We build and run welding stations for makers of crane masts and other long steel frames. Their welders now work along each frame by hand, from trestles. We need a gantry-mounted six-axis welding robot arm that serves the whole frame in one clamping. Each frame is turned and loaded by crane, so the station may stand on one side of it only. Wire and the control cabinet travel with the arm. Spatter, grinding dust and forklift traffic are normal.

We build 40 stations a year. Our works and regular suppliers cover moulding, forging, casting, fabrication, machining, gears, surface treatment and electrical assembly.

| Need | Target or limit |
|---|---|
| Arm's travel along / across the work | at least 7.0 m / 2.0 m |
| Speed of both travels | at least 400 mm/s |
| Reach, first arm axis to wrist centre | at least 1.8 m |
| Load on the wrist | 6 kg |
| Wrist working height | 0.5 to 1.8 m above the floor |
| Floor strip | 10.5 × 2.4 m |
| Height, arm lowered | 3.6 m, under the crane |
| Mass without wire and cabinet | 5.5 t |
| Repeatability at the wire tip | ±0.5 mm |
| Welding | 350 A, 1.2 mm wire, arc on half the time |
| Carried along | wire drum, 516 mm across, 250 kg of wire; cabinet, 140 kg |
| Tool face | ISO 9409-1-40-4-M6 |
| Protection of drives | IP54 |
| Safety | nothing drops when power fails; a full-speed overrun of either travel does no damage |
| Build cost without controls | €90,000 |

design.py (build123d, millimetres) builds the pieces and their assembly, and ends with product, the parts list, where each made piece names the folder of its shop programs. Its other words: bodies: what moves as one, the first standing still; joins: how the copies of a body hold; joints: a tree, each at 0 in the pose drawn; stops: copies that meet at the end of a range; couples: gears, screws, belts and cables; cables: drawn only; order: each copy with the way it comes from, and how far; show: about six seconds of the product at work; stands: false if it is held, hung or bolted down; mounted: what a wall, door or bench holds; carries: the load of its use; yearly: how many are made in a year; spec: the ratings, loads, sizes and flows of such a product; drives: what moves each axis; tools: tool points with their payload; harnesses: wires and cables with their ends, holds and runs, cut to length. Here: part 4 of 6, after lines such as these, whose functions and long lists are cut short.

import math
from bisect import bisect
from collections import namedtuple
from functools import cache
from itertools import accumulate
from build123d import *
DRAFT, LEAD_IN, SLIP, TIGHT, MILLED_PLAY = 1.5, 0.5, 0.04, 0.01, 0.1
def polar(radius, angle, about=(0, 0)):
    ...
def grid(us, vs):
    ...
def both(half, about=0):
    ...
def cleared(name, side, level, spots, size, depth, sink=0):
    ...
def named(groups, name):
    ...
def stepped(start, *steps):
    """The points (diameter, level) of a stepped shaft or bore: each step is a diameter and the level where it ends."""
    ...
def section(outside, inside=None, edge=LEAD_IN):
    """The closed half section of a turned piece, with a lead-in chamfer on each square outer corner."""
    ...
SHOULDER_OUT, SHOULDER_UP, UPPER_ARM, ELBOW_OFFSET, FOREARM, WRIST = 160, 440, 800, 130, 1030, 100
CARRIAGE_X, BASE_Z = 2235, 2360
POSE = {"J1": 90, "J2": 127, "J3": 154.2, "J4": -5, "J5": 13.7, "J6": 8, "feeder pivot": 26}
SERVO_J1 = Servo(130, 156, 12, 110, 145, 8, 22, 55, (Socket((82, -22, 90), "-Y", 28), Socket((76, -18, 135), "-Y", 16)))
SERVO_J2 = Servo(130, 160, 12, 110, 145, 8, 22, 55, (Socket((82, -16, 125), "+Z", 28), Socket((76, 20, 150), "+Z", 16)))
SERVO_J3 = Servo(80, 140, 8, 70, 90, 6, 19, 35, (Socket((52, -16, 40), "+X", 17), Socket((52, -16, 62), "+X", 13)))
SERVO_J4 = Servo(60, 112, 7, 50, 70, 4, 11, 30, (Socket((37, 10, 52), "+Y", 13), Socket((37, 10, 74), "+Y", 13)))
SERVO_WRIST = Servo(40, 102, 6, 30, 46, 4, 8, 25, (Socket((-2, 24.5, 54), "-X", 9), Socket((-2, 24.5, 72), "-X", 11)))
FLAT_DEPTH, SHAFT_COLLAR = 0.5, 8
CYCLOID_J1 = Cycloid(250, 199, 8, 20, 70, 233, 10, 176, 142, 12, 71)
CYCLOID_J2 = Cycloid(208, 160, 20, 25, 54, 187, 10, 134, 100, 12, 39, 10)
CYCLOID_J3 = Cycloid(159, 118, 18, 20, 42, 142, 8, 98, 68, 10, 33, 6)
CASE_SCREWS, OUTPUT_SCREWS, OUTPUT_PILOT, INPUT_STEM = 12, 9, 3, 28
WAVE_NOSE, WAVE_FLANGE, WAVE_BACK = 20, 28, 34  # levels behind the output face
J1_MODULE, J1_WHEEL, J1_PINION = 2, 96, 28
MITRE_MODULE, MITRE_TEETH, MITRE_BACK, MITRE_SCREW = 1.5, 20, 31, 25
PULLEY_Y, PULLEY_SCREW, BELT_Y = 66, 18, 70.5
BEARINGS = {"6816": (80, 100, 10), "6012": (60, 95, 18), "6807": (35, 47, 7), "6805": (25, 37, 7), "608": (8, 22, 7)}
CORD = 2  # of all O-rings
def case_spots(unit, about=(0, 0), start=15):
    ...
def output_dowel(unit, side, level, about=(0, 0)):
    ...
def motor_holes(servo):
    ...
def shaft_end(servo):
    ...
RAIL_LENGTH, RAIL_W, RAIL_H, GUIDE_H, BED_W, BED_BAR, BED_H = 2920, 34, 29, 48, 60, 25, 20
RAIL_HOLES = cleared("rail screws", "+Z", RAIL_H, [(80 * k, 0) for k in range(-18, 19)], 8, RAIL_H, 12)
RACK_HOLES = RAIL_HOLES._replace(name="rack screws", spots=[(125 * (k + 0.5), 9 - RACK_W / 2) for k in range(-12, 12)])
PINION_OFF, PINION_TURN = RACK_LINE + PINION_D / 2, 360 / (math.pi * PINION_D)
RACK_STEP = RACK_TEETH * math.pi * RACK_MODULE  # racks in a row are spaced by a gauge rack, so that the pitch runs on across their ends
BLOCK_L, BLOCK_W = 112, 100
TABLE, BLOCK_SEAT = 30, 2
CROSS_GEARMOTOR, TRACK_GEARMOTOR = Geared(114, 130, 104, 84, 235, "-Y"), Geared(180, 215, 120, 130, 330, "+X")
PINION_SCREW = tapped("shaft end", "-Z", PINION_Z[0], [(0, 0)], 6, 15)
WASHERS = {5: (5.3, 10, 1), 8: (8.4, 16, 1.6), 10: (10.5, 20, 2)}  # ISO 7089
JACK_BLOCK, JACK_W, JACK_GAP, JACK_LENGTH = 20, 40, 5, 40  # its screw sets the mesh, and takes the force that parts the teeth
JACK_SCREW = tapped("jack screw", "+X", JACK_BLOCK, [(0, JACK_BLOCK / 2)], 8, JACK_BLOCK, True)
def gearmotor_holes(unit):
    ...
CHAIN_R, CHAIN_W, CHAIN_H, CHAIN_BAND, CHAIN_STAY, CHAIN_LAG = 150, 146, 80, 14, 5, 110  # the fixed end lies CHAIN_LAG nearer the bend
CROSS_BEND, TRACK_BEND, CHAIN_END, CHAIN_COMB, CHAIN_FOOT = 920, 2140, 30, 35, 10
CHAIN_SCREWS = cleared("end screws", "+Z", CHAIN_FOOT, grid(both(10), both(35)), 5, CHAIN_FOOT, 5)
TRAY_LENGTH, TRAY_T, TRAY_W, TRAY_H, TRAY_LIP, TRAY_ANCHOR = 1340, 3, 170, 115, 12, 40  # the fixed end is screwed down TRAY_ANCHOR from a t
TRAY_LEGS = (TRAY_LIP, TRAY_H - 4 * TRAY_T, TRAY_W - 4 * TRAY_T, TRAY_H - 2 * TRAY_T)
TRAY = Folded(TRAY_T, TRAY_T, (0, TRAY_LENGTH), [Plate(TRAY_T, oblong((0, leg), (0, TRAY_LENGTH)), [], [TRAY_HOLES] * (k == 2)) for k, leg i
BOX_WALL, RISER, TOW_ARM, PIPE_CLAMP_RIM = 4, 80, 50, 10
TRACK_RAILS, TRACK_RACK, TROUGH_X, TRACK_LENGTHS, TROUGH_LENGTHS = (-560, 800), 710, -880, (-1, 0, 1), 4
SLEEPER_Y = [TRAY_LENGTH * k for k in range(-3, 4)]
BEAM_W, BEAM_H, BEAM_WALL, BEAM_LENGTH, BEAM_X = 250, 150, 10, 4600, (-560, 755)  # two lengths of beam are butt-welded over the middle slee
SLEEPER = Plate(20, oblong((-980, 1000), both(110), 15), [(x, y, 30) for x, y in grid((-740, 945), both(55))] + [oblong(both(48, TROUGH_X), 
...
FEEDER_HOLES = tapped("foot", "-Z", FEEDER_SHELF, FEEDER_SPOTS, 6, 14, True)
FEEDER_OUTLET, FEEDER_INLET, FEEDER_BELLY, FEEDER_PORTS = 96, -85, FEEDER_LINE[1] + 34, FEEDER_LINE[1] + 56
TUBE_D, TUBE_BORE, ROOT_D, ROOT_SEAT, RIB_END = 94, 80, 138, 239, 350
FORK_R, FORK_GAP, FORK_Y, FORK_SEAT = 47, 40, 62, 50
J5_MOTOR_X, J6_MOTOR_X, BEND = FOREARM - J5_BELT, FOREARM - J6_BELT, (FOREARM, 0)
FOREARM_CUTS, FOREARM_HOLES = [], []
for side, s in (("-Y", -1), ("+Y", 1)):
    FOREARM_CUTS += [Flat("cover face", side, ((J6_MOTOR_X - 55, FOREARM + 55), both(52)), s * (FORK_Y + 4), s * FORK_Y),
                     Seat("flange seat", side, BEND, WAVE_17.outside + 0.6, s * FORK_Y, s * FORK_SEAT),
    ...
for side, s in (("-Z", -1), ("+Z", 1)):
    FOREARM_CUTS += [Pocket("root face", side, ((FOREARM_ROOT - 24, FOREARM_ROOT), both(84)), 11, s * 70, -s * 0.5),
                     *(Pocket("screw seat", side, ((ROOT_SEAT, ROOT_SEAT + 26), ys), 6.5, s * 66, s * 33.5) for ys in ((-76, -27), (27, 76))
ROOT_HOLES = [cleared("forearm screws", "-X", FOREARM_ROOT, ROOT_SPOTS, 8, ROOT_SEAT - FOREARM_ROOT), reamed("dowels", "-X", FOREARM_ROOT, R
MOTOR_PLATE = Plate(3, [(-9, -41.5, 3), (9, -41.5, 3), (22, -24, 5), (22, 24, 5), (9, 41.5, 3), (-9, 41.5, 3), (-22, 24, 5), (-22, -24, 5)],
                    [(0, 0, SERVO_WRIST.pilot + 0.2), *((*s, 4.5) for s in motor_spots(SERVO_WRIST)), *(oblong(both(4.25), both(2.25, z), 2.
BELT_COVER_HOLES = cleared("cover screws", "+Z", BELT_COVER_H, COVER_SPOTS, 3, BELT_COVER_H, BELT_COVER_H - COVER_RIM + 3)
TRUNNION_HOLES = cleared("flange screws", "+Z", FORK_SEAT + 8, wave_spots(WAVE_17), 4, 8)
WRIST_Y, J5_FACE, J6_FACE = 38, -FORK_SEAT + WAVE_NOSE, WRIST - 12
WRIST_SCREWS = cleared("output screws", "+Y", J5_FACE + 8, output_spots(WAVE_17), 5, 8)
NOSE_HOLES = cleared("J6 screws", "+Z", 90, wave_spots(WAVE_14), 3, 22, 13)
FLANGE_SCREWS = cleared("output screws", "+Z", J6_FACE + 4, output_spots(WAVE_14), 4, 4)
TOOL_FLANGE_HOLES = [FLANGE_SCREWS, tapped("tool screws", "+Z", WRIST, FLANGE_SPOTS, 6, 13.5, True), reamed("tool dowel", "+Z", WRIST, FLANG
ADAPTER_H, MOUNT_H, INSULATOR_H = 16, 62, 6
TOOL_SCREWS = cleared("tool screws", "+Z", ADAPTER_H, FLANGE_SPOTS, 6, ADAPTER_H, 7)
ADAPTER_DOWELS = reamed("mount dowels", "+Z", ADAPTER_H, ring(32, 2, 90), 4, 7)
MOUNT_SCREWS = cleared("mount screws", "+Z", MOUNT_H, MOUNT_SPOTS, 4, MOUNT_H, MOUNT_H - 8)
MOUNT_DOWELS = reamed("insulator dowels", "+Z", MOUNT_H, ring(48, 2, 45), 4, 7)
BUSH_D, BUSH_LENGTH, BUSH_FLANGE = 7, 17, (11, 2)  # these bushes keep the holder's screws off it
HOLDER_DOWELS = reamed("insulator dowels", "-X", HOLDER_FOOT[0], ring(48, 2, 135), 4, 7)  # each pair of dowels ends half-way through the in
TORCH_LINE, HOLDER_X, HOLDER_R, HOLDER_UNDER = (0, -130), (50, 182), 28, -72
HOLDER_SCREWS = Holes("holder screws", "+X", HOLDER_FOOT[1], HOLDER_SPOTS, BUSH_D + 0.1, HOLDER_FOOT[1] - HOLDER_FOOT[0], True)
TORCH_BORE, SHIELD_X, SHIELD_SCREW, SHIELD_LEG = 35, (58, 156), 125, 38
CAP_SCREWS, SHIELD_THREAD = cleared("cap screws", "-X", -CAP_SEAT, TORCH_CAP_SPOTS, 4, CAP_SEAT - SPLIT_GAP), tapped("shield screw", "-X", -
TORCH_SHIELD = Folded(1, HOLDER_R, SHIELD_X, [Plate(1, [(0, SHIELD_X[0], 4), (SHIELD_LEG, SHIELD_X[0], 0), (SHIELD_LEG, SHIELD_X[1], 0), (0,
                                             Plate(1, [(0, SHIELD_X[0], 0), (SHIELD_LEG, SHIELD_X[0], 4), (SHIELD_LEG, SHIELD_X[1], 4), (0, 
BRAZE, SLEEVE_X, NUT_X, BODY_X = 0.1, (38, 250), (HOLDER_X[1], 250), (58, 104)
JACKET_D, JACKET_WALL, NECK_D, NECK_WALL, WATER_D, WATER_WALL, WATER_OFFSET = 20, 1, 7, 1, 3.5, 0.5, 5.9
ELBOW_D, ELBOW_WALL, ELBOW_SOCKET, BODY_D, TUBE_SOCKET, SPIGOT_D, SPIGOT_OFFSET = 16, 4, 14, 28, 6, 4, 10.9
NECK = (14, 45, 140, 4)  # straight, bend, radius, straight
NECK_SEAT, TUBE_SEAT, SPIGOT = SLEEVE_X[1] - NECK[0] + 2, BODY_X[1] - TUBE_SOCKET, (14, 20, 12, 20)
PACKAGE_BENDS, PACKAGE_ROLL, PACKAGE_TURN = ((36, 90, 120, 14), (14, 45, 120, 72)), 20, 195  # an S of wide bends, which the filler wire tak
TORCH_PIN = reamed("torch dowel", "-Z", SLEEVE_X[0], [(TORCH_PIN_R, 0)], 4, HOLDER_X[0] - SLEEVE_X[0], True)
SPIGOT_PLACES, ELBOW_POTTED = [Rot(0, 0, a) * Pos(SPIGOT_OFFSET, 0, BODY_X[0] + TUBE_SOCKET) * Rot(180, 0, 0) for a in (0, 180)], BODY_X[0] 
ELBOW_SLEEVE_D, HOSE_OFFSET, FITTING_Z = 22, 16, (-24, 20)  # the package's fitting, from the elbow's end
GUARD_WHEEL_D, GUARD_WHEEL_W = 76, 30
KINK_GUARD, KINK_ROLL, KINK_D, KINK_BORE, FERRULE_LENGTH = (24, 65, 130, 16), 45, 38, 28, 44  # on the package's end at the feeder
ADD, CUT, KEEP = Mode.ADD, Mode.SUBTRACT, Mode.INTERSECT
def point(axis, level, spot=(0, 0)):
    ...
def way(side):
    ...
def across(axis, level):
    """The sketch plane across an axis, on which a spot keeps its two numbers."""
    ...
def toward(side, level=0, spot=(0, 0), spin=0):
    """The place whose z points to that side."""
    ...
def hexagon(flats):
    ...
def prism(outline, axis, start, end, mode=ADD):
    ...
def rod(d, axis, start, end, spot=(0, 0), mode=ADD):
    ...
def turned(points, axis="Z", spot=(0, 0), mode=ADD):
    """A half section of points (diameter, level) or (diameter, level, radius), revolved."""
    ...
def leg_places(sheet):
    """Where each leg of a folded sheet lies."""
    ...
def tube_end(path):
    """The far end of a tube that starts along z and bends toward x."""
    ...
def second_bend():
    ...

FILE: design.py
def make_set_screw(size, length):
    with BuildPart() as part:
        turned([(0, -length), (0.76 * size, -length), (size, 0.12 * size - length), (size, 0), (0, 0)])
        prism(hexagon(size / 2), "Z", -0.4 * size, 0, CUT)
    return part.part


def make_bolt(size, length, flats, height):
    with BuildPart() as part:
        prism(hexagon(flats), "Z", 0, height)
        turned(section(stepped(-length, (size, 1))))
    return part.part


def make_nut(size, flats, height):
    with BuildPart() as part:
        prism(hexagon(flats), "Z", 0, height)
        rod(size, "Z", 0, height, mode=CUT)
    return part.part


def make_locknut(size, face, outside, height):
    with BuildPart() as part:
        turned([(size, 0), (face, 0), (outside, 2), (outside, height), (size, height)])
        with PolarLocations(outside / 2, 4):
            Box(5, 5, 2 * height, mode=CUT)
    return part.part


def make_washer(bore, outside, thickness):
    with BuildPart() as part:
        rod(outside, "Z", 0, thickness)
        rod(bore, "Z", 0, thickness, mode=CUT)
    return part.part


def make_pin(d, length):
    with BuildPart() as part:
        turned(section(stepped(0, (d, length))))
    return part.part


def make_diamond_pin(d, length, shank):
    """Its head keeps two narrow lands, toward x, and so has 0.1 of room each way along y."""
    with BuildPart() as part:
        turned(section(stepped(0, (d + TIGHT, shank), (d - SLIP, length))))
        for s in (-1, 1):
            prism([(-0.6 * d, s * 0.02 * d, 0), (0, s * 0.36 * d, 0), (0.6 * d, s * 0.02 * d, 0), (0.6 * d, s * d, 0), (-0.6 * d, s * d, 0)], "Z", shank, length, CUT)
    return part.part


def make_bearing_ring(name, outer):
    bore, outside, width = BEARINGS[name]
    race = bore + 0.32 * (outside - bore)
    with BuildPart() as part:
        turned(section(stepped(0, (outside if outer else race, width)), stepped(0, (race + 0.1 if outer else bore, width)), 0.3))
    return part.part


def make_lip_seal(bore, outside, width):
    with BuildPart() as part:
        turned([(bore + 3, 0), (outside, 0), (outside, width), (outside - 3, width), (outside - 3, 2), (bore + 5, 2), (bore + 5, width - 1), (bore, width - 1), (bore, width - 3)])
    return part.part


def make_end_cap(d, depth):
    with BuildPart() as part:
        turned([(0, 0), (d, 0, 1), (d, 1 - depth), (d - 1, -depth), (d - 5, -depth), (d - 5, -2), (0, -2)])
    return part.part


def make_o_ring(bore):
    with BuildPart() as part:
        Torus((bore + CORD) / 2, CORD / 2)
    return part.part


def make_grease_plug():
    with BuildPart() as part:
        turned(section(stepped(-8, (10, 0))))
        prism(hexagon(5), "Z", -4, 0, CUT)
    return part.part


def make_drain_plug():
    with BuildPart() as part:
        turned([(0, -8), *(p for z in (-8, -5.5, -3) for p in ((6, z), (7, z + 1.5), (7, z + 2.5))), (6, 0), (0, 0)])
    return part.part


def make_buffer(size):
    with BuildPart() as part:
        turned([(0, -size.stud), (size.thread, -size.stud), (size.thread, 0), (size.d, 0), (size.d, size.height, 3), (0, size.height)])
    return part.part


def make_stop_screw():
    with BuildPart() as part:
        turned(section(stepped(-22, (J1_STOP.tap, 0), (STOP_PIN, STOP_SLEEVE[1]), (30, STOP_SLEEVE[1] + 14))))
        prism(hexagon(10), "Z", STOP_SLEEVE[1] + 6, STOP_SLEEVE[1] + 14, CUT)
    return part.part


def make_shock_absorber():
    with BuildPart() as part:
        turned(section(stepped(ABSORBER_BODY[0], (ABSORBER_D, ABSORBER_BODY[1]), (10, ABSORBER_REACH - 13), (25, ABSORBER_REACH))))
    return part.part


def make_tie_post():
    with BuildPart() as part:
        prism(hexagon(10), "Z", 0, POST_H)
        rod(6, "Z", -8, 0)
    return part.part


def make_board_spacer():
    with BuildPart() as part:
        prism(hexagon(5.5), "Z", 0, SPACER_H)
        rod(3, "Z", -4, 0)
        rod(3, "Z", 1, SPACER_H, mode=CUT)
    return part.part


# ================================================================ where the links stand
GROUND = Location()
HANGER = Pos(CARRIAGE_X, 0, 0)
BASE = HANGER * toward("-Z", BASE_Z)
TURRET = BASE * Rot(0, 0, POSE["J1"])
ARM = TURRET * Pos(SHOULDER_OUT, 0, SHOULDER_UP) * Rot(0, POSE["J2"] - 90, 0)
HOUSING = ARM * Pos(UPPER_ARM, 0, 0) * Rot(0, 90 - POSE["J3"], 0)
FORE = HOUSING * Pos(0, 0, ELBOW_OFFSET) * Rot(POSE["J4"], 0, 0)
HAND = FORE * Pos(FOREARM, 0, 0) * Rot(0, -POSE["J5"], 0)
TOOL = HAND * Rot(POSE["J6"], 0, 0) * Pos(WRIST, 0, 0)
FEEDER = HOUSING * Pos(point("Y", 0, PIVOT_AT)) * Rot(0, POSE["feeder pivot"], 0)
TORCH = TOOL * toward("+X", 0, TORCH_LINE, 90)
NECK_START = TORCH * Pos(0, 0, NECK_SEAT)
NECK_END = NECK_START * tube_end(NECK)
ELBOW_START = TORCH * toward("-Z", BODY_X[0] + ELBOW_SOCKET, spin=90 - PACKAGE_ROLL)
ELBOW_MIDDLE = ELBOW_START * second_bend()
ELBOW_END = ELBOW_MIDDLE * tube_end(PACKAGE_BENDS[1])
KINK_START = FEEDER * toward("+X", FEEDER_OUTLET, FEEDER_LINE, KINK_ROLL)
KINK_END = KINK_START * tube_end(KINK_GUARD)
SPIGOT_ENDS = [TORCH * at * tube_end(SPIGOT) for at in SPIGOT_PLACES]

# ================================================================ copies, bodies, joins and the order of assembly
# Screws are of grade 12.9; they, the set screws and the locknuts go in with thread locker, and covers and the gear plate go on with liquid gasket.
# Rails, racks and blocks are pushed against their milled shoulders before their screws are tightened.
# The zeros of track and cross are set with a gauge block between table and end stop, those of the arm on its zero holes.
PLACES, BODIES, JOINS, SCREWS = {}, {"track": []}, [], {}


def spot_in(frame, *at):
    return [round(v, 3) for v in (frame * Pos(*at)).position]


def way_in(frame, side):
    step = way(side) if isinstance(side, str) else Vector(side).normalized()
    return [round(v, 6) for v in (frame * Pos(step)).position - frame.position]


def copies(piece, body, *places):
    known = PLACES.setdefault(piece, [])
    names = [f"{piece}-{len(known) + k + 1}" for k in range(len(places))]
    known += places
    BODIES.setdefault(body, []).extend(names)
    return names


def join(kind, *pairs):
    JOINS.extend([*pair.split(" + "), kind] for pair in pairs)


class Bench:
    """The steps that build one group, on the link that it belongs to."""

    def __init__(self, name, body, frame):
        self.name, self.body, self.frame, self.steps = name, body, frame, []

    def step(self, names, side, travel, frame=None):
        self.steps.append({"put": names, **({"from": way_in(self.frame if frame is None else frame, side), "travel": travel} if side else {})})

    def put(self, piece, places=GROUND, side=None, travel=60, body=None):
        places = places if isinstance(places, list) else [places]
        self.step(copies(piece, body or self.body, *(self.frame * at for at in places)), side, travel)

    def unit(self, at, side, travel, *parts):
        """The parts (piece, body, spin) of one bought unit go in together, from that side of their own place."""
        self.step([copies(piece, body, self.frame * at * Rot(0, 0, sum(spin)))[0] for piece, body, *spin in parts], side, travel, self.frame * at)

    def bearing(self, name, at, side, travel, inner, outer):
        self.unit(at, side, travel, (f"Bearing {name} inner", inner), (f"Bearing {name} outer", outer))

    def fit(self, piece, holes, at=GROUND, lift=0, travel=30, body=None):
        """A copy on each hole of a group, from the holes' side."""
        places = [self.frame * at * toward(holes.side, holes.level, spot) * Pos(0, 0, lift - holes.sink) for spot in holes.spots]
        self.step(copies(piece, body or self.body, *places), holes.side, travel, self.frame * at)

    def dowels(self, length, holes, into, at=GROUND, depth=0, body=None):
        self.fit(f"Dowel {holes.d:g}x{length}", holes, at, -(depth or length / 2), body=body)
        join("press", *(f"{dowel} + {into}" for dowel in self.steps[-1]["put"]))

    def dowel_pair(self, length, holes, into, at=GROUND, depth=0, body=None):
        """A round pin locates the mating piece, and a diamond pin only clocks it."""
        first, second = holes.spots
        self.dowels(length, holes._replace(spots=[first]), into, at, depth, body)
        spin = 90 + math.degrees(math.atan2(second[1] - first[1], second[0] - first[0]))
        self.unit(at * toward(holes.side, holes.level - (depth or length / 2), second, spin), "+Z", 30, (f"Diamond pin {holes.d:g}x{length}", body or self.body))
        join("press", f"{self.steps[-1]['put'][0]} + {into}")

    def screws(self, size, length, holes, at=GROUND, lift=0, body=None, travel=0):
        SCREWS[f"Screw M{size}x{length}"] = f"ISO4762 M{size}x{length}"
        self.fit(f"Screw M{size}x{length}", holes, at, lift, travel or length + holes.sink + 2, body)

    def screws_singly(self, size, length, holes, at=GROUND, aside=0):
        for spot in holes.spots:
            self.screws(size, length, holes._replace(spots=[spot]), at)
            step, outward = self.steps.pop(), way_in(self.frame * at, point(holes.side, 0, spot))
            self.steps.append({"put": step["put"], "path": [[step["travel"] * v for v in step["from"]], [aside * v for v in outward]]} if aside else step)

    def set_screw(self, level, at, body):
        self.unit(at * toward("+X", 4 - FLAT_DEPTH + 6, (0, level)), "+Z", 10, ("Set screw M3x6", body))

    def o_ring(self, bore, at, side, body=None):
        self.unit(at, side, 30, (f"O-ring {bore}", body or self.body))

    def take(self, group, side, travel):
        self.steps.append({"group": group.name, "steps": group.steps})
        self.step(["@" + group.name], side, travel)


def upright(axis, level, spot=(0, 0)):
    """A plate's place across an axis: it reaches from that level toward +x, -y or +z."""
    return Location(across(axis, level)) * Pos(*spot)


def bed_places(at, lengths):
    """The beds of two rails and a rack; at is the middle of each row."""
    return [[row * Pos(k * step, 0, 0) for k in lengths] for row, step in zip(at, (RAIL_LENGTH, RAIL_LENGTH, RACK_STEP))]


def guides(bench, rows, lengths, blocks, moving):
    for beds, piece, holes in zip(bed_places(rows, lengths), ("Rail", "Rail", "Rack"), (RAIL_HOLES, RAIL_HOLES, RACK_HOLES)):
        for at in beds:
            bench.unit(at * Pos(0, 0, BED_H), "+Z", 60, (piece, bench.body))
            bench.screws(8, 30, holes, at * Pos(0, 0, BED_H))
    for along in blocks:
        bench.step(copies("Guide block", moving, *(at * Pos(along, 0, BED_H) for at in rows[:2])), "+X", len(lengths) * RAIL_LENGTH / 2 - along + BLOCK_L, rows[2])


def beds(bench, rows, lengths, side, under):
    """Each bed of each row is welded to the copies under it."""
    for places, piece, row in zip(bed_places(rows, lengths), ("Rail bed", "Rail bed", "Rack bed"), under):
        for at, bearers in zip(places, row):
            bench.put(piece, at, side)
            join("weld", *(f"{bed} + {bearer}" for bed, bearer in grid(bench.steps[-1]["put"], bearers)))


def jack_place(unit, at):
    return at * Rot(0, 0, {"+X": 180, "-Y": 90}[unit.rack]) * Pos(unit.flange / 2 + JACK_GAP, 0, 0)


def rack_drive(bench, name, piece, unit, at, along=0):
    """A gearmotor whose pinion stands that far along its rack; the jack screw sets the mesh before the flange is tightened."""
    drive, spin, holes = Bench(f"{name} drive", bench.body, bench.frame * at), -along * PINION_TURN, gearmotor_holes(unit)
    drive.unit(GROUND, None, 0, (piece, bench.body), (f"{piece} shaft", f"{name} pinion", spin))
    drive.put("Rack pinion", Rot(0, 0, spin), "-Z", 50, f"{name} pinion")
    drive.fit("End washer", PINION_SCREW, body=f"{name} pinion")
    drive.screws(6, 16, PINION_SCREW, lift=END_WASHER.thickness, body=f"{name} pinion")
    bench.take(drive, "+Z" if name == "track" else "-Z", 100)
    jack = Bench(f"{name} jack screw", bench.body, bench.frame * jack_place(unit, at))
    jack.fit("Jack screw", JACK_SCREW, lift=JACK_LENGTH - JACK_BLOCK - JACK_GAP, travel=JACK_LENGTH + 2)
    jack.put("Nut M8", toward("+X", JACK_SCREW.level, *JACK_SCREW.spots), "-X", 30)
    bench.take(jack, None, 0)
    bench.steps[-1]["path"] = [[travel * v for v in way_in(jack.frame, side)] for side, travel in (("+X", 32), ("+Z", 60), ("-Y", 130), ("-X", 450))]
    bench.fit("Washer M8", holes, at)
    bench.screws(8, 35, holes, at, WASHERS[8][2], travel=50)

def tray_place(anchor):
    """A tray that ends behind a chain's fixed end; its lip lies on the fixed end's -y side."""
    return anchor * Pos(TRAY_ANCHOR, -TRAY_LEGS[2] / 2, -TRAY_T) * Rot(0, 0, 90) * leg_places(TRAY)[2].inverse()


def energy_chain(bench, piece, at, fixed, moving):
    bench.unit(at * Pos(CHAIN_LAG, 0, 0), "+Z", 130, ("Chain anchor", fixed))
    bench.screws(5, 10, CHAIN_SCREWS, at * Pos(CHAIN_LAG, 0, 0), body=fixed)
    bench.unit(at, "+X", 2 * CHAIN_END + CHAIN_COMB + RISER, (piece, moving))
    bench.screws(5, 10, CHAIN_SCREWS, at * Pos(0, 0, 2 * CHAIN_R), body=moving)


# ---- track
cell = Bench("cell", "track", GROUND)
cell.put("Sleeper", [Pos(0, y, 0) for y in SLEEPER_Y])
cell.fit("Earth lock washer", SLEEPER.holes[0], Pos(0, SLEEPER_Y[0], 0))
cell.screws(8, 16, SLEEPER.holes[0], Pos(0, SLEEPER_Y[0], 0), EARTH_WASHER + EARTH_LUG)
for x, turn in grid(BEAM_X, both(90)):
    cell.put("Track beam", Pos(x, 0, TRACK_BED - BEAM_H / 2) * Rot(0, 0, turn), "+Z")
BEAMS = [("Track beam-1", "Track beam-2"), ("Track beam-3", "Track beam-4")]
track_beds = [toward("+Z", TRACK_BED, (x, 0), 90) for x in (*TRACK_RAILS, TRACK_RACK)]
beds(cell, track_beds, TRACK_LENGTHS, "+Z", [([near], [near, far], [far]) for near, far in (BEAMS[0], BEAMS[1], BEAMS[1])])
TRACK_CHAIN = toward("+Z", SLEEPER.thickness + TRAY_T, (TROUGH_X, CHAIN_LAG + TRAY_ANCHOR), -90)
for k in range(TROUGH_LENGTHS):
    cell.put("Tray", tray_place(TRACK_CHAIN * Pos(CHAIN_LAG + k * TRAY_LENGTH, 0, 0)), "+Z")
    join("weld", *(f"Tray-{k + 1} + Sleeper-{TROUGH_LENGTHS - k + n}" for n in (0, 1)))
guides(cell, track_beds, TRACK_LENGTHS, both(SLIDE_BLOCK_Y), "column")
track_stops = [toward("+Z", TRACK_BED, (x, s * TRACK_STOP), -90 * s) for s, x in grid((-1, 1), BEAM_X)]
SLEEPERS = [f"Sleeper-{k + 1}" for k in range(len(SLEEPER_Y))]
for near, far in BEAMS:
    join("weld", f"{near} + {far}", *(f"{sleeper} + {near}" for sleeper in SLEEPERS[:4]), *(f"{sleeper} + {far}" for sleeper in SLEEPERS[3:]))


def end_stops(bench, places, piece, holes, length, *fittings):
    for at in places:
        bench.unit(at, "+Z", 60, (piece, bench.body))
        bench.screws(10, length, holes[0], at)
        for fitting in fittings:
            bench.fit(fitting, holes[1], at, travel=110)


end_stops(cell, track_stops, "Track stop", TRACK_STOP_HOLES, 25, "Shock absorber", "Absorber nut")

# ---- column
column = Bench("column", "column", GROUND)
column.put("Slide", Pos(0, 0, SLIDE_Z))
column.put("Column end", upright("X", -COLUMN_X), "+Z")
column.put("Bulkhead", Pos(0, 0, BULKHEAD_Z), "+X")
column.put("Column end", upright("X", COLUMN_X - WALL), "+X")
column.put("Column side", upright("Y", WALL - COLUMN_Y), "-Y")
column.put("Column side", upright("Y", COLUMN_Y), "+Y")
column.put("Column cap", Pos(0, 0, COLUMN_TOP), "+Z")
column.put("Cap gusset", [upright("Y", y + WALL / 2, (COLUMN_X, COLUMN_TOP)) for y in CAP_GUSSET_Y], "+X", 150)
column.put("Shelf", Pos(0, 0, DRUM_Z - WALL), "-Y")
column.put("Shelf gusset", [upright("X", x, (-COLUMN_Y, DRUM_Z)) for x in SHELF_GUSSET_X], "+Z")
column.put("Shelf kerb", upright("Y", DRUM_AT[1] - DRUM_D / 2 - 8, (DRUM_AT[0], DRUM_Z)), "+Z")
booster_at = upright("X", BOOSTER_AT[0], BOOSTER_AT[1:])
column.put("Booster arm", booster_at, "-Y")
column.put("Slide gusset", [upright("Y", y + SLIDE_GUSSET.thickness / 2, (COLUMN_X, COLUMN_FOOT)) for y in both(SLIDE_BLOCK_Y)], "+Z")
track_drive = toward("+Z", COLUMN_FOOT, SLIDE_DRIVE)
column.put("Jack block", jack_place(TRACK_GEARMOTOR, track_drive), "+Z")
column.put("Tow arm", TRACK_CHAIN * Pos(0, 0, 2 * CHAIN_R - TOW_ARM / 2), "-X")
column.put("Shelf", Pos(0, 0, DRUM_Z - WALL) * Rot(0, 0, 180), "+Y")  # the cabinet rides on this one
column.put("Shelf gusset", [Pos(-x, COLUMN_Y, DRUM_Z - WALL) * Rot(180, 0, 0) * upright("X", -WALL) for x in SHELF_GUSSET_X], "-Z")
walls = ("Column end-1", "Column end-2", "Column side-1", "Column side-2")
join("weld", *(f"{a} + {b}" for a, b in grid(walls, ("Slide-1", "Bulkhead-1", "Column cap-1")) + grid(walls[:2], walls[2:])),
     *(f"Cap gusset-{k} + {b}" for k, b in grid((1, 2, 3), ("Column end-2", "Column cap-1"))), "Shelf-1 + Column side-1", "Shelf kerb-1 + Shelf-1", "Booster arm-1 + Column side-1",
     *(f"Shelf gusset-{k + 1} + {b}-{k // 2 + 1}" for k, b in grid(range(4), ("Shelf", "Column side"))), "Shelf-2 + Column side-2", "Jack block-1 + Slide-1", "Tow arm-1 + Column end-1",
     *(f"Slide gusset-{k} + {b}" for k in (1, 2) for b in ("Slide-1", "Column end-2", f"Column side-{k}")))
cell.take(column, "+Z", 150)
cell.body = "column"
cell.screws(10, 45, SLIDE.holes[0], Pos(0, 0, SLIDE_Z))
cell.fit("Earth lock washer", SLIDE.holes[2], Pos(0, 0, SLIDE_Z))
cell.screws(8, 16, SLIDE.holes[2], Pos(0, 0, SLIDE_Z), EARTH_WASHER + EARTH_LUG)
rack_drive(cell, "track", "Track gearmotor", TRACK_GEARMOTOR, track_drive)
energy_chain(cell, "Track chain", TRACK_CHAIN, "track", "column")
for side in ("-Y", "+Y"):
    cell.put("Window trim", toward(side, way(side).Y * COLUMN_Y, (0, WINDOW_Z[1])), side, 20)
join("glue", "Window trim-1 + Column side-1", "Window trim-2 + Column side-2")

# ---- boom
boom = Bench("boom", "column", GROUND)
boom.put("Boom foot", Pos(0, 0, BOOM_Z - BOOM_FOOT.thickness))
boom.put("Boom sole", Pos(0, 0, BOOM_Z), "+Z")
boom.put("Boom flange", Pos(0, 0, BOOM_Z), "+X")
boom.put("Boom rib", [upright("X", x) for x in BOOM_RIB_X], "+Z")
boom.put("Rear rib", upright("X", REAR_RIB_X), "+Z")
for piece, (side, y) in grid(("Boom cheek", "Boom web"), (("-Y", WALL - WEB_Y), ("+Y", WEB_Y))):
    boom.put(piece, upright("Y", y), side)
boom.put("Boom flange", Pos(0, 0, WEB_Z[1]), "+Z")
boom.put("Boom back", Pos(BOOM_SEAM, 0, BOOM_TOP) * Rot(0, 180, 0), "+Z")
boom.put("Boom nose", upright("X", BOOM_END), "+X")
boom.put("Boom tail", upright("X", BOOM_REAR - WALL), "-X")
boom.put("Boom gusset", [Pos(x, -WEB_Y, BOOM_Z) * Rot(0, 0, 180) * upright("X", -WALL / 2) for x in BOOM_GUSSET_X], "-Y", 150)
boom.put("Boom gusset", [Pos(x, WEB_Y, BOOM_Z) * upright("X", -WALL / 2) for x in BOOM_GUSSET_X], "+Y", 150)
cross_beds = [toward("-Z", BOOM_Z, spot) for spot in (*grid((CROSS_RAIL_X,), CROSS_RAILS), (CROSS_X, PINION_OFF))]
beds(boom, cross_beds, (0,), "-Z", [[("Boom sole-1", "Boom flange-1")]] * 3)
join("weld", "Boom foot-1 + Boom sole-1", "Boom sole-1 + Boom flange-1", "Boom back-1 + Boom flange-2", "Boom tail-1 + Boom foot-1", "Boom nose-1 + Boom flange-1", "Boom nose-1 + Boom flange-2",
     *(f"Boom cheek-{k} + {b}" for k in (1, 2) for b in ("Boom sole-1", "Boom back-1", "Boom tail-1", "Rear rib-1", "Boom rib-1", f"Boom web-{k}")),
     *(f"Boom web-{k} + {b}" for k, b in grid((1, 2), ("Boom flange-1", "Boom flange-2", "Boom nose-1", "Boom rib-2", "Boom rib-3", "Boom rib-4"))),
     *(f"Boom gusset-{k + 1} + {b}" for k in range(6) for b in ("Boom foot-1", f"Boom cheek-{k // 3 + 1}")))
guides(boom, cross_beds, (0,), both(135, CARRIAGE_X - CROSS_RAIL_X), "carriage")
end_stops(boom, [toward("-Z", BOOM_Z, (x, y), spin) for x, y, spin in zip(CROSS_STOPS, CROSS_STOP_Y, (0, 180))], "End stop", END_STOP_HOLES, 30, "Travel buffer")
CROSS_CHAIN = Pos(TRAY_X + TRAY_LENGTH - TRAY_ANCHOR - CHAIN_LAG, TRAY_LINE, TRAY_FLOOR)
tray = Bench("tray", "column", GROUND)
tray.put("Tray", tray_place(CROSS_CHAIN * Pos(CHAIN_LAG, 0, 0)))
tray.put("Tray bracket", [toward("-Y", -WEB_Y, (x + TRAY_FOOT_END, TRAY_Z), 180) for x in TRAY_BRACKET_X[:2]], "-Z")
tray.put("Tray", tray_place(CROSS_CHAIN * Pos(CHAIN_LAG + TRAY_LENGTH, 0, 0)), "+Z")
tray.put("Tray bracket", toward("-Y", -WEB_Y, (TRAY_BRACKET_X[2] + TRAY_FOOT_END, TRAY_Z), 180), "-Z")
BOOM_TRAYS = [f"Tray-{TROUGH_LENGTHS + k}" for k in (1, 2)]
join("weld", *(f"Tray bracket-{k + n} + {length}" for k, length in enumerate(BOOM_TRAYS) for n in (1, 2)))
boom.take(tray, "-Y", 60)
boom.screws(8, 16, bracket_threads(*TRAY_BRACKET_X), upright("Y", WALL - WEB_Y), TRAY_BRACKET.thickness)
boom.put("Boom trim", toward("-Y", -WEB_Y, CHEEK_WINDOW_AT), "-Y", 20)
join("glue", "Boom trim-1 + Boom cheek-1")
cell.take(boom, "+Z", 200)
cell.screws(16, 40, BOOM_FOOT.holes[0], Pos(0, 0, BOOM_Z - BOOM_FOOT.thickness))
cell.put("Wire booster", booster_at * Pos(0, 0, WALL), "+X")
cell.screws(8, 20, BOOSTER_HOLES, booster_at * Pos(0, 0, WALL))
cell.put("Wire drum", Pos(*DRUM_AT, DRUM_Z))
cell.steps[-1]["path"] = [[0, 0, 50], [0, -600, 0]]
cell.put("Drum hood", Pos(*DRUM_AT, DRUM_Z + DRUM_H), "+Z", 80)
join("rests", "Wire drum-1 + Shelf-1", "Drum hood-1 + Wire drum-1")

# ---- carriage and hanger
cell.body, cell.frame = "carriage", HANGER
carriage_at, cross_drive = toward("-Z", CARRIAGE_Z), toward("-Z", CARRIAGE_Z - TABLE)
table = Bench("carriage", "carriage", HANGER)
table.put("Carriage", carriage_at)
table.put("Jack block", jack_place(CROSS_GEARMOTOR, cross_drive), "-Z")
table.dowels(30, named(CARRIAGE.holes, "hanger dowels"), "Carriage-1", carriage_at)
join("weld", "Jack block-2 + Carriage-1")
cell.take(table, "-Z", 60)
cell.screws(10, 35, CARRIAGE.holes[0], carriage_at)
rack_drive(cell, "cross", "Gearmotor", CROSS_GEARMOTOR, cross_drive, CARRIAGE_X - CROSS_X)
hanger = Bench("hanger", "carriage", HANGER)
hanger.put("Hanger foot", Pos(0, 0, HANGER_Z[0] - HANGER_FOOT.thickness))
hanger.put("Hanger side", [upright("X", x) for x in (-HANGER_X, HANGER_X - HANGER_SIDE.thickness)], "+Z")
web_at = upright("Y", WALL - HANGER_Y)
hanger.put("Hanger web", web_at, "+Z", 300)
hanger.put("Hanger back", upright("Y", HANGER_Y), "+Z", 300)
hanger.put("Hanger top", cross_drive, "+Z")
join("weld", *(f"Hanger {a} + Hanger {b}" for a, b in grid(("side-1", "side-2", "web-1", "back-1"), ("foot-1", "top-1")) + grid(("side-1", "side-2"), ("web-1", "back-1"))))
cell.take(hanger, "-Z", 260)
cell.screws(12, 45, HANGER_TOP.holes[0], cross_drive)
cell.put("Mounting plate", toward("-Z", BASE_Z + MOUNTING_PLATE.thickness), "-Z")
cell.put("Nut M20", [Pos(*spot, HANGER_Z[0]) for spot in LEVEL_SPOTS], "+Z", 20)
cell.put("Levelling bolt", [Pos(*spot, BASE_Z + 102) for spot in LEVEL_SPOTS], "+Z", 80)  # the nuts draw the plate up; shims at these four corners level it
cell.fit("Earth lock washer", HANGER_WEB.holes[1], web_at)
cell.screws(8, 12, HANGER_WEB.holes[1], web_at, EARTH_WASHER + EARTH_LUG)
cell.put("Junction box", toward("-Y", -HANGER_Y, (0, BOX_Z)), "-Y")
cell.screws(6, 20, BOX_HOLES, toward("-Y", -HANGER_Y, (0, BOX_Z)))
POST_FOOT = HANGER * Pos(-HANGER_X - POST / 2, POST_Y, POST_Z[0])
strut_at = Rot(-90 - STRUT_SLOPE, 0, 0) * Rot(0, 0, -90)
post = Bench("hose post", "carriage", POST_FOOT)
post.put("Post strut", strut_at)
post.put("Hose post", Rot(0, 0, 90), "+Z")
post.put("Post jib", toward("+Y", 0, (0, POST_Z[1] - POST_Z[0] + POST / 2)), "+Z")
post.put("Chain riser", Pos(0, TRAY_LINE - POST_Y, POST_Z[1] - POST_Z[0] + POST + RISER / 2), "+Z")
join("weld", "Post strut-1 + Hose post-1", "Hose post-1 + Post jib-1", "Chain riser-1 + Post jib-1")
cell.take(post, "-X", 60)
cell.frame = POST_FOOT
cell.screws(10, 20, STRUT_HOLES, strut_at)
PIPE_CLAMPS, cell.frame = {}, GROUND
energy_chain(cell, "Boom chain", CROSS_CHAIN, "column", "carriage")
BUNDLE_Y, LINER_Y = 22, -44  # across a chain
for name, bore, at, body, on in (
        ("trough", 38, TRACK_CHAIN * Pos(CHAIN_LAG + TRAY_ANCHOR + 60 - TRAY_LENGTH, 0, 0), "track", "Tray-1"),
        *((name, bore, toward("+Y", COLUMN_Y, spot, -90), "column", "Column side-2") for name, bore, spot in (("supply", 38, (-380, 750)), ("drop", 16, (380, 750)), ("air", 20, (-55, 2010)), ("wall", 42, (40, 2010)))),
        *((name, bore, Pos(TRAY_X + 40, TRAY_LINE + y, TRAY_FLOOR), "column", BOOM_TRAYS[0]) for name, bore, y in (("inlet", 42, BUNDLE_Y), ("liner inlet", 12, LINER_Y))),
        ("post", 42, POST_FOOT * toward("-X", -POST / 2, (0, 45), 90), "carriage", "Hose post-1"), ("liner post", 12, POST_FOOT * toward("-Y", -POST / 2, (0, 60), 90), "carriage", "Hose post-1"),
        ("liner strut", 12, POST_FOOT * toward("+X", POST / 2, polar(300, -STRUT_SLOPE), -STRUT_SLOPE), "carriage", "Post strut-1")):
    cell.unit(at, "+Z", 125, (f"Pipe clamp {bore}", body))
    clamp, = cell.steps[-1]["put"]
    PIPE_CLAMPS[name] = clamp, at * Pos(0, 0, bore / 2 + PIPE_CLAMP_RIM)
    join("weld", f"{clamp} + {on}")  # only the plate is welded, before painting; the halves are screwed on round the cables

# ---- turret, J1 reducer and base
robot = Bench("arm", "turret", TURRET)
j1_at, j1_motor_at = toward("-Z", TURRET_Z, spin=15 - J1_CASE_START), toward("+Z", J1_MOTOR_Z, J1_MOTOR_AT, 90)
robot.put("Turret")
robot.put("Sleeve seal", toward("-Z", GEAR_ROOF + 23), "-Z", 100)
robot.o_ring(CYCLOID_J1.pilot + 4, j1_at * Pos(0, 0, 0.75), "+Z")
swivel = Bench("J1 reducer", "turret", TURRET)
swivel.step(copies("J1 reducer case", "turret", TURRET * j1_at) + copies("J1 reducer carrier", "carriage", BASE * toward("-Z", TURRET_Z))
            + copies("J1 centre gear", "J1 centre gear", TURRET * Rot(0, 0, J1_MOTOR_ANGLE)), None, 0)
swivel.bearing("6816", Pos(0, 0, GEAR_ROOF), "+Z", 30, "J1 centre gear", "turret")
robot.take(swivel, "-Z", 100)
robot.screws(10, 35, cleared("case", "+Z", CYCLOID_J1.flange, case_spots(CYCLOID_J1), 10, 0), j1_at)
robot.fit("Stop sleeve", J1_STOP)
robot.fit("Stop screw", J1_STOP, travel=50)
robot.fit("Front buffer", named(TURRET_HOLES, "J2 front stop"))
robot.fit("Back buffer", named(TURRET_HOLES, "J2 back stop"))
robot.body, robot.frame = "carriage", BASE
robot.o_ring(CYCLOID_J1.bore + 4, Pos(0, 0, DECK_SEAT + 0.75), "-Z")
foot = Bench("base", "carriage", BASE)
foot.put("Base")
foot.put("Cable sleeve", GROUND, "+Z", 100)
robot.take(foot, "-Z", 180)
robot.screws(12, 40, DECK_HOLES)
robot.fit("Tie post", named(BASE_HOLES, "tie posts"))
robot.fit("Grease plug", J1_OUTLET)
panel_at = upright("X", PANEL_X - CONNECTOR_PLATE.thickness)
robot.put("Connector plate", panel_at, "-X")
robot.screws(5, 12, PANEL_HOLES, lift=CONNECTOR_PLATE.thickness)
for name, y in SOCKET_Y.items():
    robot.put(SOCKET_PIECES[name], toward("-X", PANEL_X - CONNECTOR_PLATE.thickness, (y, PANEL_Z)), "-X")
    robot.screws(4, 8, SOCKET_HOLES, toward("-X", PANEL_X - CONNECTOR_PLATE.thickness, (y, PANEL_Z)))
for piece, holes in (("Welding terminal", TERMINAL_HOLE), ("Control socket", CONTROL_HOLE), ("Hose coupling", COUPLING_HOLES)):
    robot.fit(piece, holes._replace(side="-X", level=PANEL_X - CONNECTOR_PLATE.thickness), travel=35)
join("press", "Cable sleeve-1 + Base-1", "Sleeve seal-1 + Turret-1", "Bearing 6816 inner-1 + J1 centre gear-1")
join("glue", "Bearing 6816 outer-1 + Turret-1")  # a slip fit with retaining compound, so that no pressing force goes through the balls

j1_spin = J1_MOTOR_ANGLE - 90 + 180 / J1_PINION
j1_drive = Bench("J1 drive", "J1 rotor", TURRET * j1_motor_at)
j1_drive.unit(GROUND, None, 0, ("J1 motor", "turret"), ("J1 rotor", "J1 rotor", j1_spin))
j1_drive.o_ring(SERVO_J1.pilot + 2, Pos(0, 0, 0.75), "-Z", "turret")
j1_drive.put("Swivel pinion", toward("+Z", -SERVO_J1.reach, spin=j1_spin), "-Z", 30)
j1_drive.put("End washer", toward("-Z", -SERVO_J1.reach), "-Z", 10)
j1_drive.screws(6, 16, shaft_end(SERVO_J1), lift=3)
robot.body, robot.frame = "turret", TURRET
robot.take(j1_drive, "+Z", 90)
robot.screws(8, 25, motor_holes(SERVO_J1), j1_motor_at)
for port in TURRET_PORTS:
    robot.fit("Grease plug", port)
robot.fit("Tie post", named(TURRET_HOLES, "tie post"))


def main_joint(bench, axis, unit, servo, unit_at, motor_at, guard, guard_holes, moving, lengths):
    """A cycloidal reducer under its guard ring on one side of a wall, and its motor on the other."""
    bench.o_ring(unit.pilot + 4, unit_at * Pos(0, 0, 0.75), "+Z")
    gears = Bench(f"{axis} reducer", bench.body, bench.frame)
    gears.unit(unit_at, None, 0, (f"{axis} reducer case", bench.body), (f"{axis} reducer carrier", moving, 90 - POSE[axis]))
    gears.steps[-1]["put"] += copies(f"{axis} input gear", f"{axis} rotor", bench.frame * motor_at)
    gears.dowels(unit.dowel + 10, output_dowel(unit, "+Z", unit.length), f"{axis} reducer carrier-1", unit_at * Rot(0, 0, 90 - POSE[axis]), body=moving)
    bench.take(gears, "-Y", 40)
    bench.unit(unit_at, "+Z", 60, (guard, bench.body))
    bench.screws(unit.screw, lengths[0], guard_holes, unit_at)
    bench.o_ring(servo.pilot + 2, motor_at * Pos(0, 0, 0.75), "+Z")
    bench.unit(motor_at, "+Z", 150, (f"{axis} motor", bench.body), (f"{axis} rotor", f"{axis} rotor"))
    bench.screws(servo.screw, lengths[1], motor_holes(servo), motor_at)
    bench.screws(6, 40, shaft_end(servo), motor_at, INPUT_STEM, f"{axis} rotor")
    bench.o_ring(unit.bore + 4, unit_at * Pos(0, 0, unit.length - 0.75), "+Z", moving)


j2_motor_at = toward("+Y", J2_MOTOR_Y, SHOULDER, 180)
main_joint(robot, "J2", CYCLOID_J2, SERVO_J2, toward("-Y", J2_CASE_Y, SHOULDER), j2_motor_at, "Shoulder ring", SHOULDER_RING_HOLES, "upper arm", (55, 25))
bracket_at = Location(Plane((0, TURRET_SIDE - CABLE_BRACKET.thickness, CABLE_BRACKET_Z), (0, 0, 1), (0, 1, 0)))
robot.put("Cable bracket", bracket_at, "-Y")
robot.screws(6, 16, named(TURRET_HOLES, "bracket screws"), lift=CABLE_BRACKET.thickness)

# ---- upper arm
robot.body, robot.frame = "upper arm", ARM
robot.put("Upper arm", GROUND, "-Y", 120)
robot.put("Shoulder washer", upright("Y", SHOULDER_FLOOR), "-Y", 80)
robot.screws(12, 50, SHOULDER_HOLES, lift=SHOULDER_WASHER.thickness)
robot.fit("Drain plug", ARM_DRAINS, travel=10)
join("press", "Drain plug-1 + Upper arm-1", "Drain plug-2 + Upper arm-1")

# ---- elbow with the J3 and J4 drives
elbow = Bench("elbow", "elbow", HOUSING)
j3_motor_at, j4_at, j4_motor_at = toward("+Y", J3_MOTOR_Y), toward("-X", J4_FACE, ROLL), toward("-X", GEAR_PLATE_X, J4_DRIVE)
roll_at = toward("+X", 0, ROLL, POSE["J4"])
elbow.put("Elbow housing")
main_joint(elbow, "J3", CYCLOID_J3, SERVO_J3, toward("-Y", J3_CASE_Y), j3_motor_at, "Elbow ring", ELBOW_RING_HOLES, "upper arm", (45, 20))
elbow.bearing("6012", roll_at * Pos(0, 0, FRONT_BEARING), "+Z", 50, "forearm", "elbow")
elbow.put("Roll seal", toward("-X", ELBOW_NOSE - 1, ROLL), "+X", 20)
elbow.put("Roll shaft", roll_at, "+X", 330, "forearm")
roll_reducer = Bench("J4 reducer", "J4 input", HOUSING * j4_at)
roll_reducer.unit(GROUND, None, 0, ("J4 reducer case", "elbow", 22.5), ("J4 flexspline", "forearm", -POSE["J4"]), ("J4 wave generator", "J4 input"))
roll_reducer.put("Roll wheel", GROUND, "+Z", 20)
roll_reducer.screws(3, 10, WHEEL_SCREWS, travel=30)
roll_motor = Bench("J4 motor", "J4 rotor", HOUSING * j4_motor_at)
roll_motor.unit(GROUND, None, 0, ("J4 motor", "elbow"), ("J4 rotor", "J4 rotor"))
roll_motor.put("Roll pinion", GROUND, "-Z", 30)
roll_motor.fit("Set screw M4x6", ROLL_PINION_TAP, lift=SERVO_J4.shaft / 2 + 6 - ROLL_PINION_TAP.level)
roll_drive = Bench("J4 drive", "elbow", HOUSING)
roll_drive.put("Gear plate")
roll_drive.put("Tail seal", toward("+X", TAIL_SEAL, ROLL), "+X", 40)
roll_drive.take(roll_reducer, "+X", 40)
roll_drive.screws(4, 16, J4_CASE_SCREWS, lift=WAVE_FLANGE - WAVE_NOSE)
roll_drive.take(roll_motor, "-X", 40)
roll_drive.screws(4, 16, motor_holes(SERVO_J4), j4_motor_at)
elbow.take(roll_drive, "-X", 50)
elbow.screws(6, 30, GEAR_PLATE_SCREWS)
elbow.screws(5, 16, SHAFT_SCREWS, roll_at, body="forearm", travel=SHAFT_FACE - J4_FACE + 20)
elbow.put("Roll tube", roll_at, "-X", 90, "forearm")
join("glue", "Roll tube-1 + Roll shaft-1")  # retaining compound
elbow.fit("Tie post", named(GEAR_PLATE_HOLES, "tie post"))
elbow.put("Roll hub", roll_at, "+X", 20, "forearm")

elbow.screws(6, 16, HUB_SCREWS, roll_at, body="forearm")
elbow.dowel_pair(16, ROLL_HUB_HOLES[2], "Roll hub-1", roll_at, 9, "forearm")
elbow.fit("Grease plug", J3_PORT)
elbow_stop_at = toward("-Y", ELBOW_STOP_Y, ELBOW_STOP_AT)
elbow.put("Elbow stop", elbow_stop_at, "-Y")
elbow.screws(8, 60, ELBOW_STOP_HOLES[0], elbow_stop_at)
for holes in ELBOW_STOP_HOLES[1:]:
    elbow.fit("Buffer", holes, elbow_stop_at, travel=12)
for holes in ELBOW_DRAINS:
    elbow.fit("Drain plug", holes, travel=10)
elbow.fit("Gland", GLAND_HOLE)
elbow.put("Elbow bumper", GROUND, "-Z")
elbow.screws(4, 25, BUMPER_HOLES)
join("press", "Roll seal-1 + Elbow housing-1", "Tail seal-1 + Gear plate-1", *(f"Drain plug-{k + 3} + Elbow housing-1" for k in range(8)),
     "Bearing 6012 outer-1 + Elbow housing-1", "Bearing 6012 inner-1 + Roll shaft-1")
robot.take(elbow, "+Y", 80)
robot.put("Elbow washer", upright("Y", ELBOW_FLOOR, ELBOW), "-Y", 30)
robot.screws(10, 40, ELBOW_HOLES, lift=ELBOW_WASHER.thickness)
for port in ARM_PORTS:
    robot.fit("Grease plug", port, travel=90)
for piece, spot in (("Shoulder cap", (0, 0)), ("Elbow cap", ELBOW), ("Arm cover", (0, 0))):
    robot.put(piece, upright("Y", ARM_OUTER, spot), "-Y")
join("press", "Shoulder cap-1 + Upper arm-1", "Elbow cap-1 + Upper arm-1")
robot.screws(4, 10, named(ARM_HOLES, "cover screws"), lift=ARM_COVER.thickness)
LOOM_STEP = robot.steps[-1]["put"][0]  # the arm's harness goes in here

# ---- forearm and wrist
wrist = Bench("forearm", "forearm", FORE)
j5_at, trunnion_at, j6_at = toward("-Y", J5_FACE, BEND), toward("+Y", 0, BEND), toward("-X", J6_FACE)
wrist.put("Forearm")
wrist.step(copies("Wrist body", "wrist", HAND), "+X", 110)
wrist.unit(j5_at, "+Z", 50, ("J5 reducer case", "forearm"), ("J5 flexspline", "wrist", POSE["J5"]), ("J5 wave generator", "J5 input"))
wrist.screws(4, 16, FOREARM_HOLES[0], lift=WAVE_FLANGE - WAVE_NOSE)
wrist.frame = HAND
wrist.screws(5, 16, WRIST_SCREWS, body="wrist")
wrist.frame = FORE
wrist.bearing("6807", trunnion_at * Pos(0, 0, MITRE_BACK), "+Z", 50, "forearm", "wrist")
cartridge = Bench("cross shaft", "forearm", FORE * trunnion_at)
shaft_spin = Rot(0, 0, -POSE["J5"])
cartridge.put("Trunnion")
cartridge.bearing("608", Pos(0, 0, MITRE_BACK), "-Z", 15, "J6 cross shaft", "forearm")
cartridge.bearing("608", Pos(0, 0, PULLEY_Y - 7), "+Z", 15, "J6 cross shaft", "forearm")
cartridge.put("Cross shaft", shaft_spin, "+Z", 70, "J6 cross shaft")
cartridge.put("Mitre gear", shaft_spin, "-Z", 30, "J6 cross shaft")
cartridge.set_screw(MITRE_SCREW, shaft_spin, "J6 cross shaft")
wrist.take(cartridge, "+Y", 70)
wrist.screws(4, 16, TRUNNION_HOLES, trunnion_at)
twist = Bench("J6 reducer", "wrist", HAND)
gear_spin = 180 / MITRE_TEETH
twist.unit(j6_at, None, 0, ("J6 reducer case", "wrist"), ("J6 flexspline", "flange", -POSE["J6"]), ("J6 wave generator", "J6 input", -gear_spin))
twist.put("Mitre gear", toward("+X", spin=gear_spin), "-X", 30, "J6 input")
twist.set_screw(MITRE_SCREW, toward("+X", spin=gear_spin), "J6 input")
wrist.body, wrist.frame = "wrist", HAND
wrist.take(twist, "+X", 70)
wrist.put("Wrist nose", toward("+X"), "+X")
wrist.screws(3, 25, NOSE_HOLES, toward("+X"))
wrist.body, flange_at = "flange", toward("+X", spin=POSE["J6"])
wrist.put("Tool flange", flange_at, "+X")
wrist.screws(4, 12, FLANGE_SCREWS, flange_at)
wrist.dowels(16, TOOL_FLANGE_HOLES[2], "Tool flange-1", flange_at)
wrist.body, wrist.frame = "forearm", FORE
WRIST_MOTORS = {"J5": toward("+Y", -FORK_Y, (J5_MOTOR_X, 0)), "J6": toward("-Y", FORK_Y, (J6_MOTOR_X, 0))}
for (axis, motor_at), side, driven, spin, holes in zip(WRIST_MOTORS.items(), ("-Y", "+Y"), ("J5 input", "J6 cross shaft"), (0, -POSE["J5"]), FOREARM_HOLES[1::3]):
    drive, sign = Bench(f"{axis} drive", "forearm", FORE * motor_at), way(side).Y
    drive.unit(GROUND, None, 0, ("Wrist motor", "forearm"), ("Wrist rotor", f"{axis} rotor"))
    drive.put("Motor plate", Pos(0, 0, -MOTOR_PLATE.thickness), "-Z", 30)
    drive.screws(4, 8, motor_holes(SERVO_WRIST), lift=MOTOR_PLATE.thickness)
    drive.put("Pulley", toward("-Z", FORK_Y - PULLEY_Y), "-Z", 30, f"{axis} rotor")
    drive.set_screw(PULLEY_SCREW, toward("-Z", FORK_Y - PULLEY_Y), f"{axis} rotor")
    wrist.take(drive, side, 115)
    wrist.put("Pulley", toward(side, sign * PULLEY_Y, BEND, spin), side, 30, driven)
    wrist.set_screw(PULLEY_SCREW, toward(side, sign * PULLEY_Y, BEND, spin), driven)
    wrist.steps.append({"put": copies(f"{axis} belt", "forearm", FORE * toward(side, sign * BELT_Y, BEND)), "in_place": "wound"})  # an endless belt, slipped on with the motor loose
    wrist.screws(4, 12, holes, lift=MOTOR_PLATE.thickness)
join("press", "Bearing 6807 outer-1 + Wrist body-1", "Bearing 6807 inner-1 + Trunnion-1",
     *(f"Bearing 608 outer-{k} + Trunnion-1" for k in (1, 2)), *(f"Bearing 608 inner-{k} + Cross shaft-1" for k in (1, 2)))
robot.body, robot.frame = "forearm", FORE
robot.take(wrist, "+X", 40)
robot.screws_singly(8, 30, ROOT_HOLES[0]._replace(side="+X", level=ROOT_SEAT))

# ---- hose bracket, feeder pivot and its stop
robot.body, robot.frame = "elbow", HOUSING
hose_bracket_at = Pos(HOSE_BRACKET_X, 0, ELBOW_PAD)
button_at = hose_bracket_at * leg_places(HOSE_BRACKET)[1] * toward("-Z", 0, INCH_BUTTON)
support = Bench("hose bracket", "elbow", HOUSING)
support.put("Hose bracket", hose_bracket_at)
GUIDE_SEAT = HOUSING * hose_bracket_at * leg_places(HOSE_BRACKET)[2] * Pos(0, 0, HOSE_BRACKET.thickness)
guide = Bench("hose guide", "elbow", GUIDE_SEAT)
guide.put("Guide bar")
guide.put("Hose guide", toward("+Y", 0, GUIDE_AT), "+Z")
join("weld", "Guide bar-1 + Hose guide-1")
support.take(guide, "+Z", 30)
support.frame = GUIDE_SEAT
support.screws(6, 16, GUIDE_BAR_HOLES, lift=HOSE_BRACKET.thickness)
robot.take(support, "+Z", 40)
robot.screws(6, 16, named(HOUSING_HOLES, "bracket screws"), lift=HOSE_BRACKET.thickness)
robot.put("Inch button", button_at, "+X", 40)
robot.put("Button nut", button_at * toward("-Z", -HOSE_BRACKET.thickness), "-X", 30)
pivot = Bench("feeder pivot", "elbow", HOUSING * toward("+Y", 0, PIVOT_AT))
swing = Rot(0, 0, POSE["feeder pivot"])
pivot.put("Pivot housing")
for level, side in zip(PIVOT_BEARINGS, ("-Z", "+Z")):
    pivot.bearing("6805", Pos(0, 0, level), side, 30, "feeder", "elbow")
pivot.put("Pivot shaft", swing, "+Z", 80, "feeder")
pivot.put("Locknut KM5", toward("-Z", PIVOT_BEARINGS[0]), "-Z", 20, "feeder")
join("press", *(f"Bearing 6805 outer-{k} + Pivot housing-1" for k in (1, 2)), *(f"Bearing 6805 inner-{k} + Pivot shaft-1" for k in (1, 2)))
robot.take(pivot, "+Y", 20)
robot.screws_singly(6, 20, PIVOT_SCREWS, toward("+Y", 0, PIVOT_AT))
stop_post = Bench("stop post", "elbow", HOUSING * toward("+Y", 0, PIVOT_STOP.spots[0]))
stop_post.put("Stop post")
stop_post.put("Feeder sleeve", Pos(0, 0, POST_END - FEEDER_SLEEVE[1]), "+Z", 20)
robot.take(stop_post, "+Y", 20)
robot.fit("Washer M10", PIVOT_STOP, lift=POST_END - PIVOT_Y)
robot.screws(10, 110, PIVOT_STOP, lift=POST_END - PIVOT_Y + WASHERS[10][2])

# ---- the process harness goes in here; then the clamps and the covers
TURRET_CLAMP = bracket_at * leg_places(CABLE_BRACKET)[1] * toward("-Z", 0, CABLE_BRACKET.legs[1].holes[0].spots[0])
HARNESS_STEP, ARM_CLAMP_PLACES = robot.steps[-1]["put"][0], [upright("Y", ARM_OUTER - ARM_COVER.thickness, spot) for spot in ARM_CLAMPS]
clamp_screw = cleared("clamp screw", "+Z", CLAMP_H, [(0, 0)], 6, CLAMP_H)
for robot.body, robot.frame, at, length in (("turret", TURRET, TURRET_CLAMP, 45), *(("upper arm", ARM, at, 50) for at in ARM_CLAMP_PLACES)):
    robot.unit(at, "+Z", 30, ("Twin clamp", robot.body))
    robot.screws(6, length, clamp_screw, at)
LID = BASE * toward("-Z", PANEL_BOX_H - 2 + BATTERY_LID.thickness, BATTERY_AT)
battery = Bench("battery lid", "carriage", LID)
battery.put("Battery lid")
battery.fit("Board spacer", BATTERY_LID.holes[0])
battery.put("Battery board", Pos(0, 0, BATTERY_LID.thickness + SPACER_H), "+Z")
battery.screws(3, 6, BATTERY_LID.holes[0], lift=SPACER_H + BOARD_T)
robot.body, robot.frame = "carriage", BASE
robot.take(battery, "+Z", 45)
robot.screws(4, 12, named(BASE_HOLES, "lid screws"), lift=BATTERY_LID.thickness)
robot.body, robot.frame = "forearm", FORE
for axis, side in zip(WRIST_MOTORS, ("-Y", "+Y")):
    robot.put(f"{axis} cover", toward(side, way(side).Y * FORK_Y, BEND), side)
    robot.screws(3, 16, BELT_COVER_HOLES, toward(side, way(side).Y * FORK_Y, BEND))
robot.body, robot.frame = "elbow", HOUSING
for piece, at, side, holes in (("Motor cap", toward("+Y", BARREL_Y), "+Y", MOTOR_CAP_HOLES), ("Elbow lid", GROUND, "-Z", ELBOW_LID_HOLES), ("Rear cover", GROUND, "-X", REAR_COVER_HOLES)):
    robot.put(piece, at, side, 145)
    robot.screws(4, 12, holes, at)
robot.body, robot.frame = "feeder", FEEDER
robot.put("Feeder bracket", Location(Plane((0, PIVOT_FACE, BRACKET_PIVOT[0]), (0, 0, -1), (0, 1, 0))), "+Y")
robot.screws(6, 12, PIVOT_SHAFT_HOLES[0], toward("+Y"), FEEDER_BRACKET.thickness)
robot.put("Wire feeder", GROUND, "+Y", 100)
robot.screws(6, 16, FEEDER_HOLES, lift=FEEDER_BRACKET.thickness)

# ---- the arm goes under the hanger, and takes its torch
cell.body, cell.frame = "carriage", BASE
cell.dowel_pair(30, MOUNTING_PLATE.holes[2], "Mounting plate-1", Pos(0, 0, -MOUNTING_PLATE.thickness))
cell.take(robot, "+Z", 40)
cell.screws_singly(16, 45, FOOT_HOLES, aside=200)
cell.body, cell.frame = "flange", TOOL
adapter, mount = Bench("mount adapter", "flange", TOOL), Bench("collision mount", "flange", TOOL)
adapter.put("Mount adapter", toward("+X"))
adapter.dowel_pair(12, ADAPTER_DOWELS, "Mount adapter-1", toward("+X"), 7)
cell.take(adapter, "+X", 60)
cell.screws(6, 20, TOOL_SCREWS, toward("+X"))
mount.put("Collision mount", toward("+X", ADAPTER_H))
mount.dowels(10, MOUNT_DOWELS, "Collision mount-1", toward("+X", ADAPTER_H), 6.5)
cell.take(mount, "+X", 60)
cell.screws(4, 16, MOUNT_SCREWS, toward("+X", ADAPTER_H))
cell.put("Insulator", toward("+X", ADAPTER_H + MOUNT_H), "+X")
holder = Bench("torch holder", "flange", TOOL)
holder.put("Torch holder")
holder.dowels(10, HOLDER_DOWELS, "Torch holder-1", depth=6.5)
cell.take(holder, "+X", 60)
cell.fit("Insulating bush", HOLDER_SCREWS)
cell.fit("Washer M5", HOLDER_SCREWS, lift=BUSH_FLANGE[1])
cell.screws(5, 35, HOLDER_SCREWS, lift=BUSH_FLANGE[1] + WASHERS[5][2])
core = Bench("torch core", "flange", TORCH)
core.put("Neck jacket", Pos(0, 0, NECK_SEAT))
core.step([copies(piece, "flange", TORCH * Pos(offset, 0, TUBE_SEAT))[0] for piece, offset in (("Return tube", -WATER_OFFSET), ("Torch neck", 0), ("Feed tube", WATER_OFFSET))], "-Z", 60)
core.steps[-1]["turn"] = {"at": spot_in(NECK_START, NECK[2], 0, NECK[0]), "axis": way_in(TORCH, "+Y"), "angle": -NECK[1] - 20}  # the three are swung in together along the jacket's arc
core.put("Torch sleeve", GROUND, "-Z", 170)
core.put("Torch body", GROUND, "-Z", 80)
core.put("Water spigot", SPIGOT_PLACES, "-Z", 40)
core.step(copies("Package elbow", "flange", ELBOW_START), "-Z", 40)
core.frame = NECK_END
for piece in ("Neck collar", "Neck head"):
    core.put(piece, GROUND, "+Z", 30)
join("braze", "Neck jacket-1 + Torch sleeve-1", "Neck head-1 + Neck collar-1", "Neck head-1 + Torch neck-1",  # silver-copper filler; the jig keeps the core centred
     *(f"{tube}-1 + {end}-1" for tube, end in grid(("Torch neck", "Feed tube", "Return tube"), ("Torch body", "Neck collar"))),
     *(f"{name} + Torch body-1" for name in ("Package elbow-1", "Water spigot-1", "Water spigot-2")))
torch = Bench("torch", "flange", NECK_END)
torch.take(core, None, 0)
torch.steps.append({"put": copies("Neck nut", "flange", TORCH), "along": "Torch sleeve-1"})  # over the bent jacket, onto the thread
torch.put("Ceramic tube", GROUND, "+Z")
torch.steps.append({"put": copies("Potting", "flange", TORCH), "in_place": "poured"})
torch.steps.append({"put": copies("Elbow sleeve", "flange", ELBOW_START), "along": "Package elbow-1"})
torch.frame = ELBOW_END
torch.put("Guard wheel", Pos(0, 0, FITTING_Z[0] - GUARD_WHEEL_W - 3), "+Z")
cell.frame = TORCH
cell.take(torch, "-X", 60)
cell.dowels(16, TORCH_PIN, "Torch sleeve-1", depth=TORCH_PIN.depth + 5)
cell.put("Holder cap", GROUND, "-X")
cell.screws(4, 16, CAP_SCREWS, travel=40)
cell.put("Torch shield", TORCH.inverse() * TOOL * Location(Plane((0, HOLDER_R + 1, TORCH_LINE[1] + SHIELD_LEG), (0, 0, -1), (0, -1, 0))), "-X", 80)
cell.screws(4, 8, SHIELD_THREAD, lift=TORCH_SHIELD.thickness)
cell.frame = NECK_END
for piece in ("Nozzle bush", "Diffuser", "Contact tip", "Nozzle"):
    cell.put(piece, GROUND, "+Z", 90)
cell.frame = ELBOW_END
cell.put("Package fitting", GROUND, "+Z")
join("glue", *(f"Potting-1 + {name}-1" for name in ("Torch sleeve", "Neck jacket", "Torch body", "Torch neck")), "Ceramic tube-1 + Neck head-1", "Ceramic tube-1 + Nozzle bush-1")  # all with the potting resin
join("press", "Elbow sleeve-1 + Package elbow-1", "Guard wheel-1 + Elbow sleeve-1")
join("clamp", "Package fitting-1 + Package elbow-1")
cell.body, cell.frame = "feeder", KINK_START
cell.put("Kink guard", GROUND, "+Z", 30)
cell.frame = KINK_END
cell.put("Package ferrule", GROUND, "+Z", 30)
join("press", "Kink guard-1 + Wire feeder-1")
join("crimp", "Package ferrule-1 + Kink guard-1")
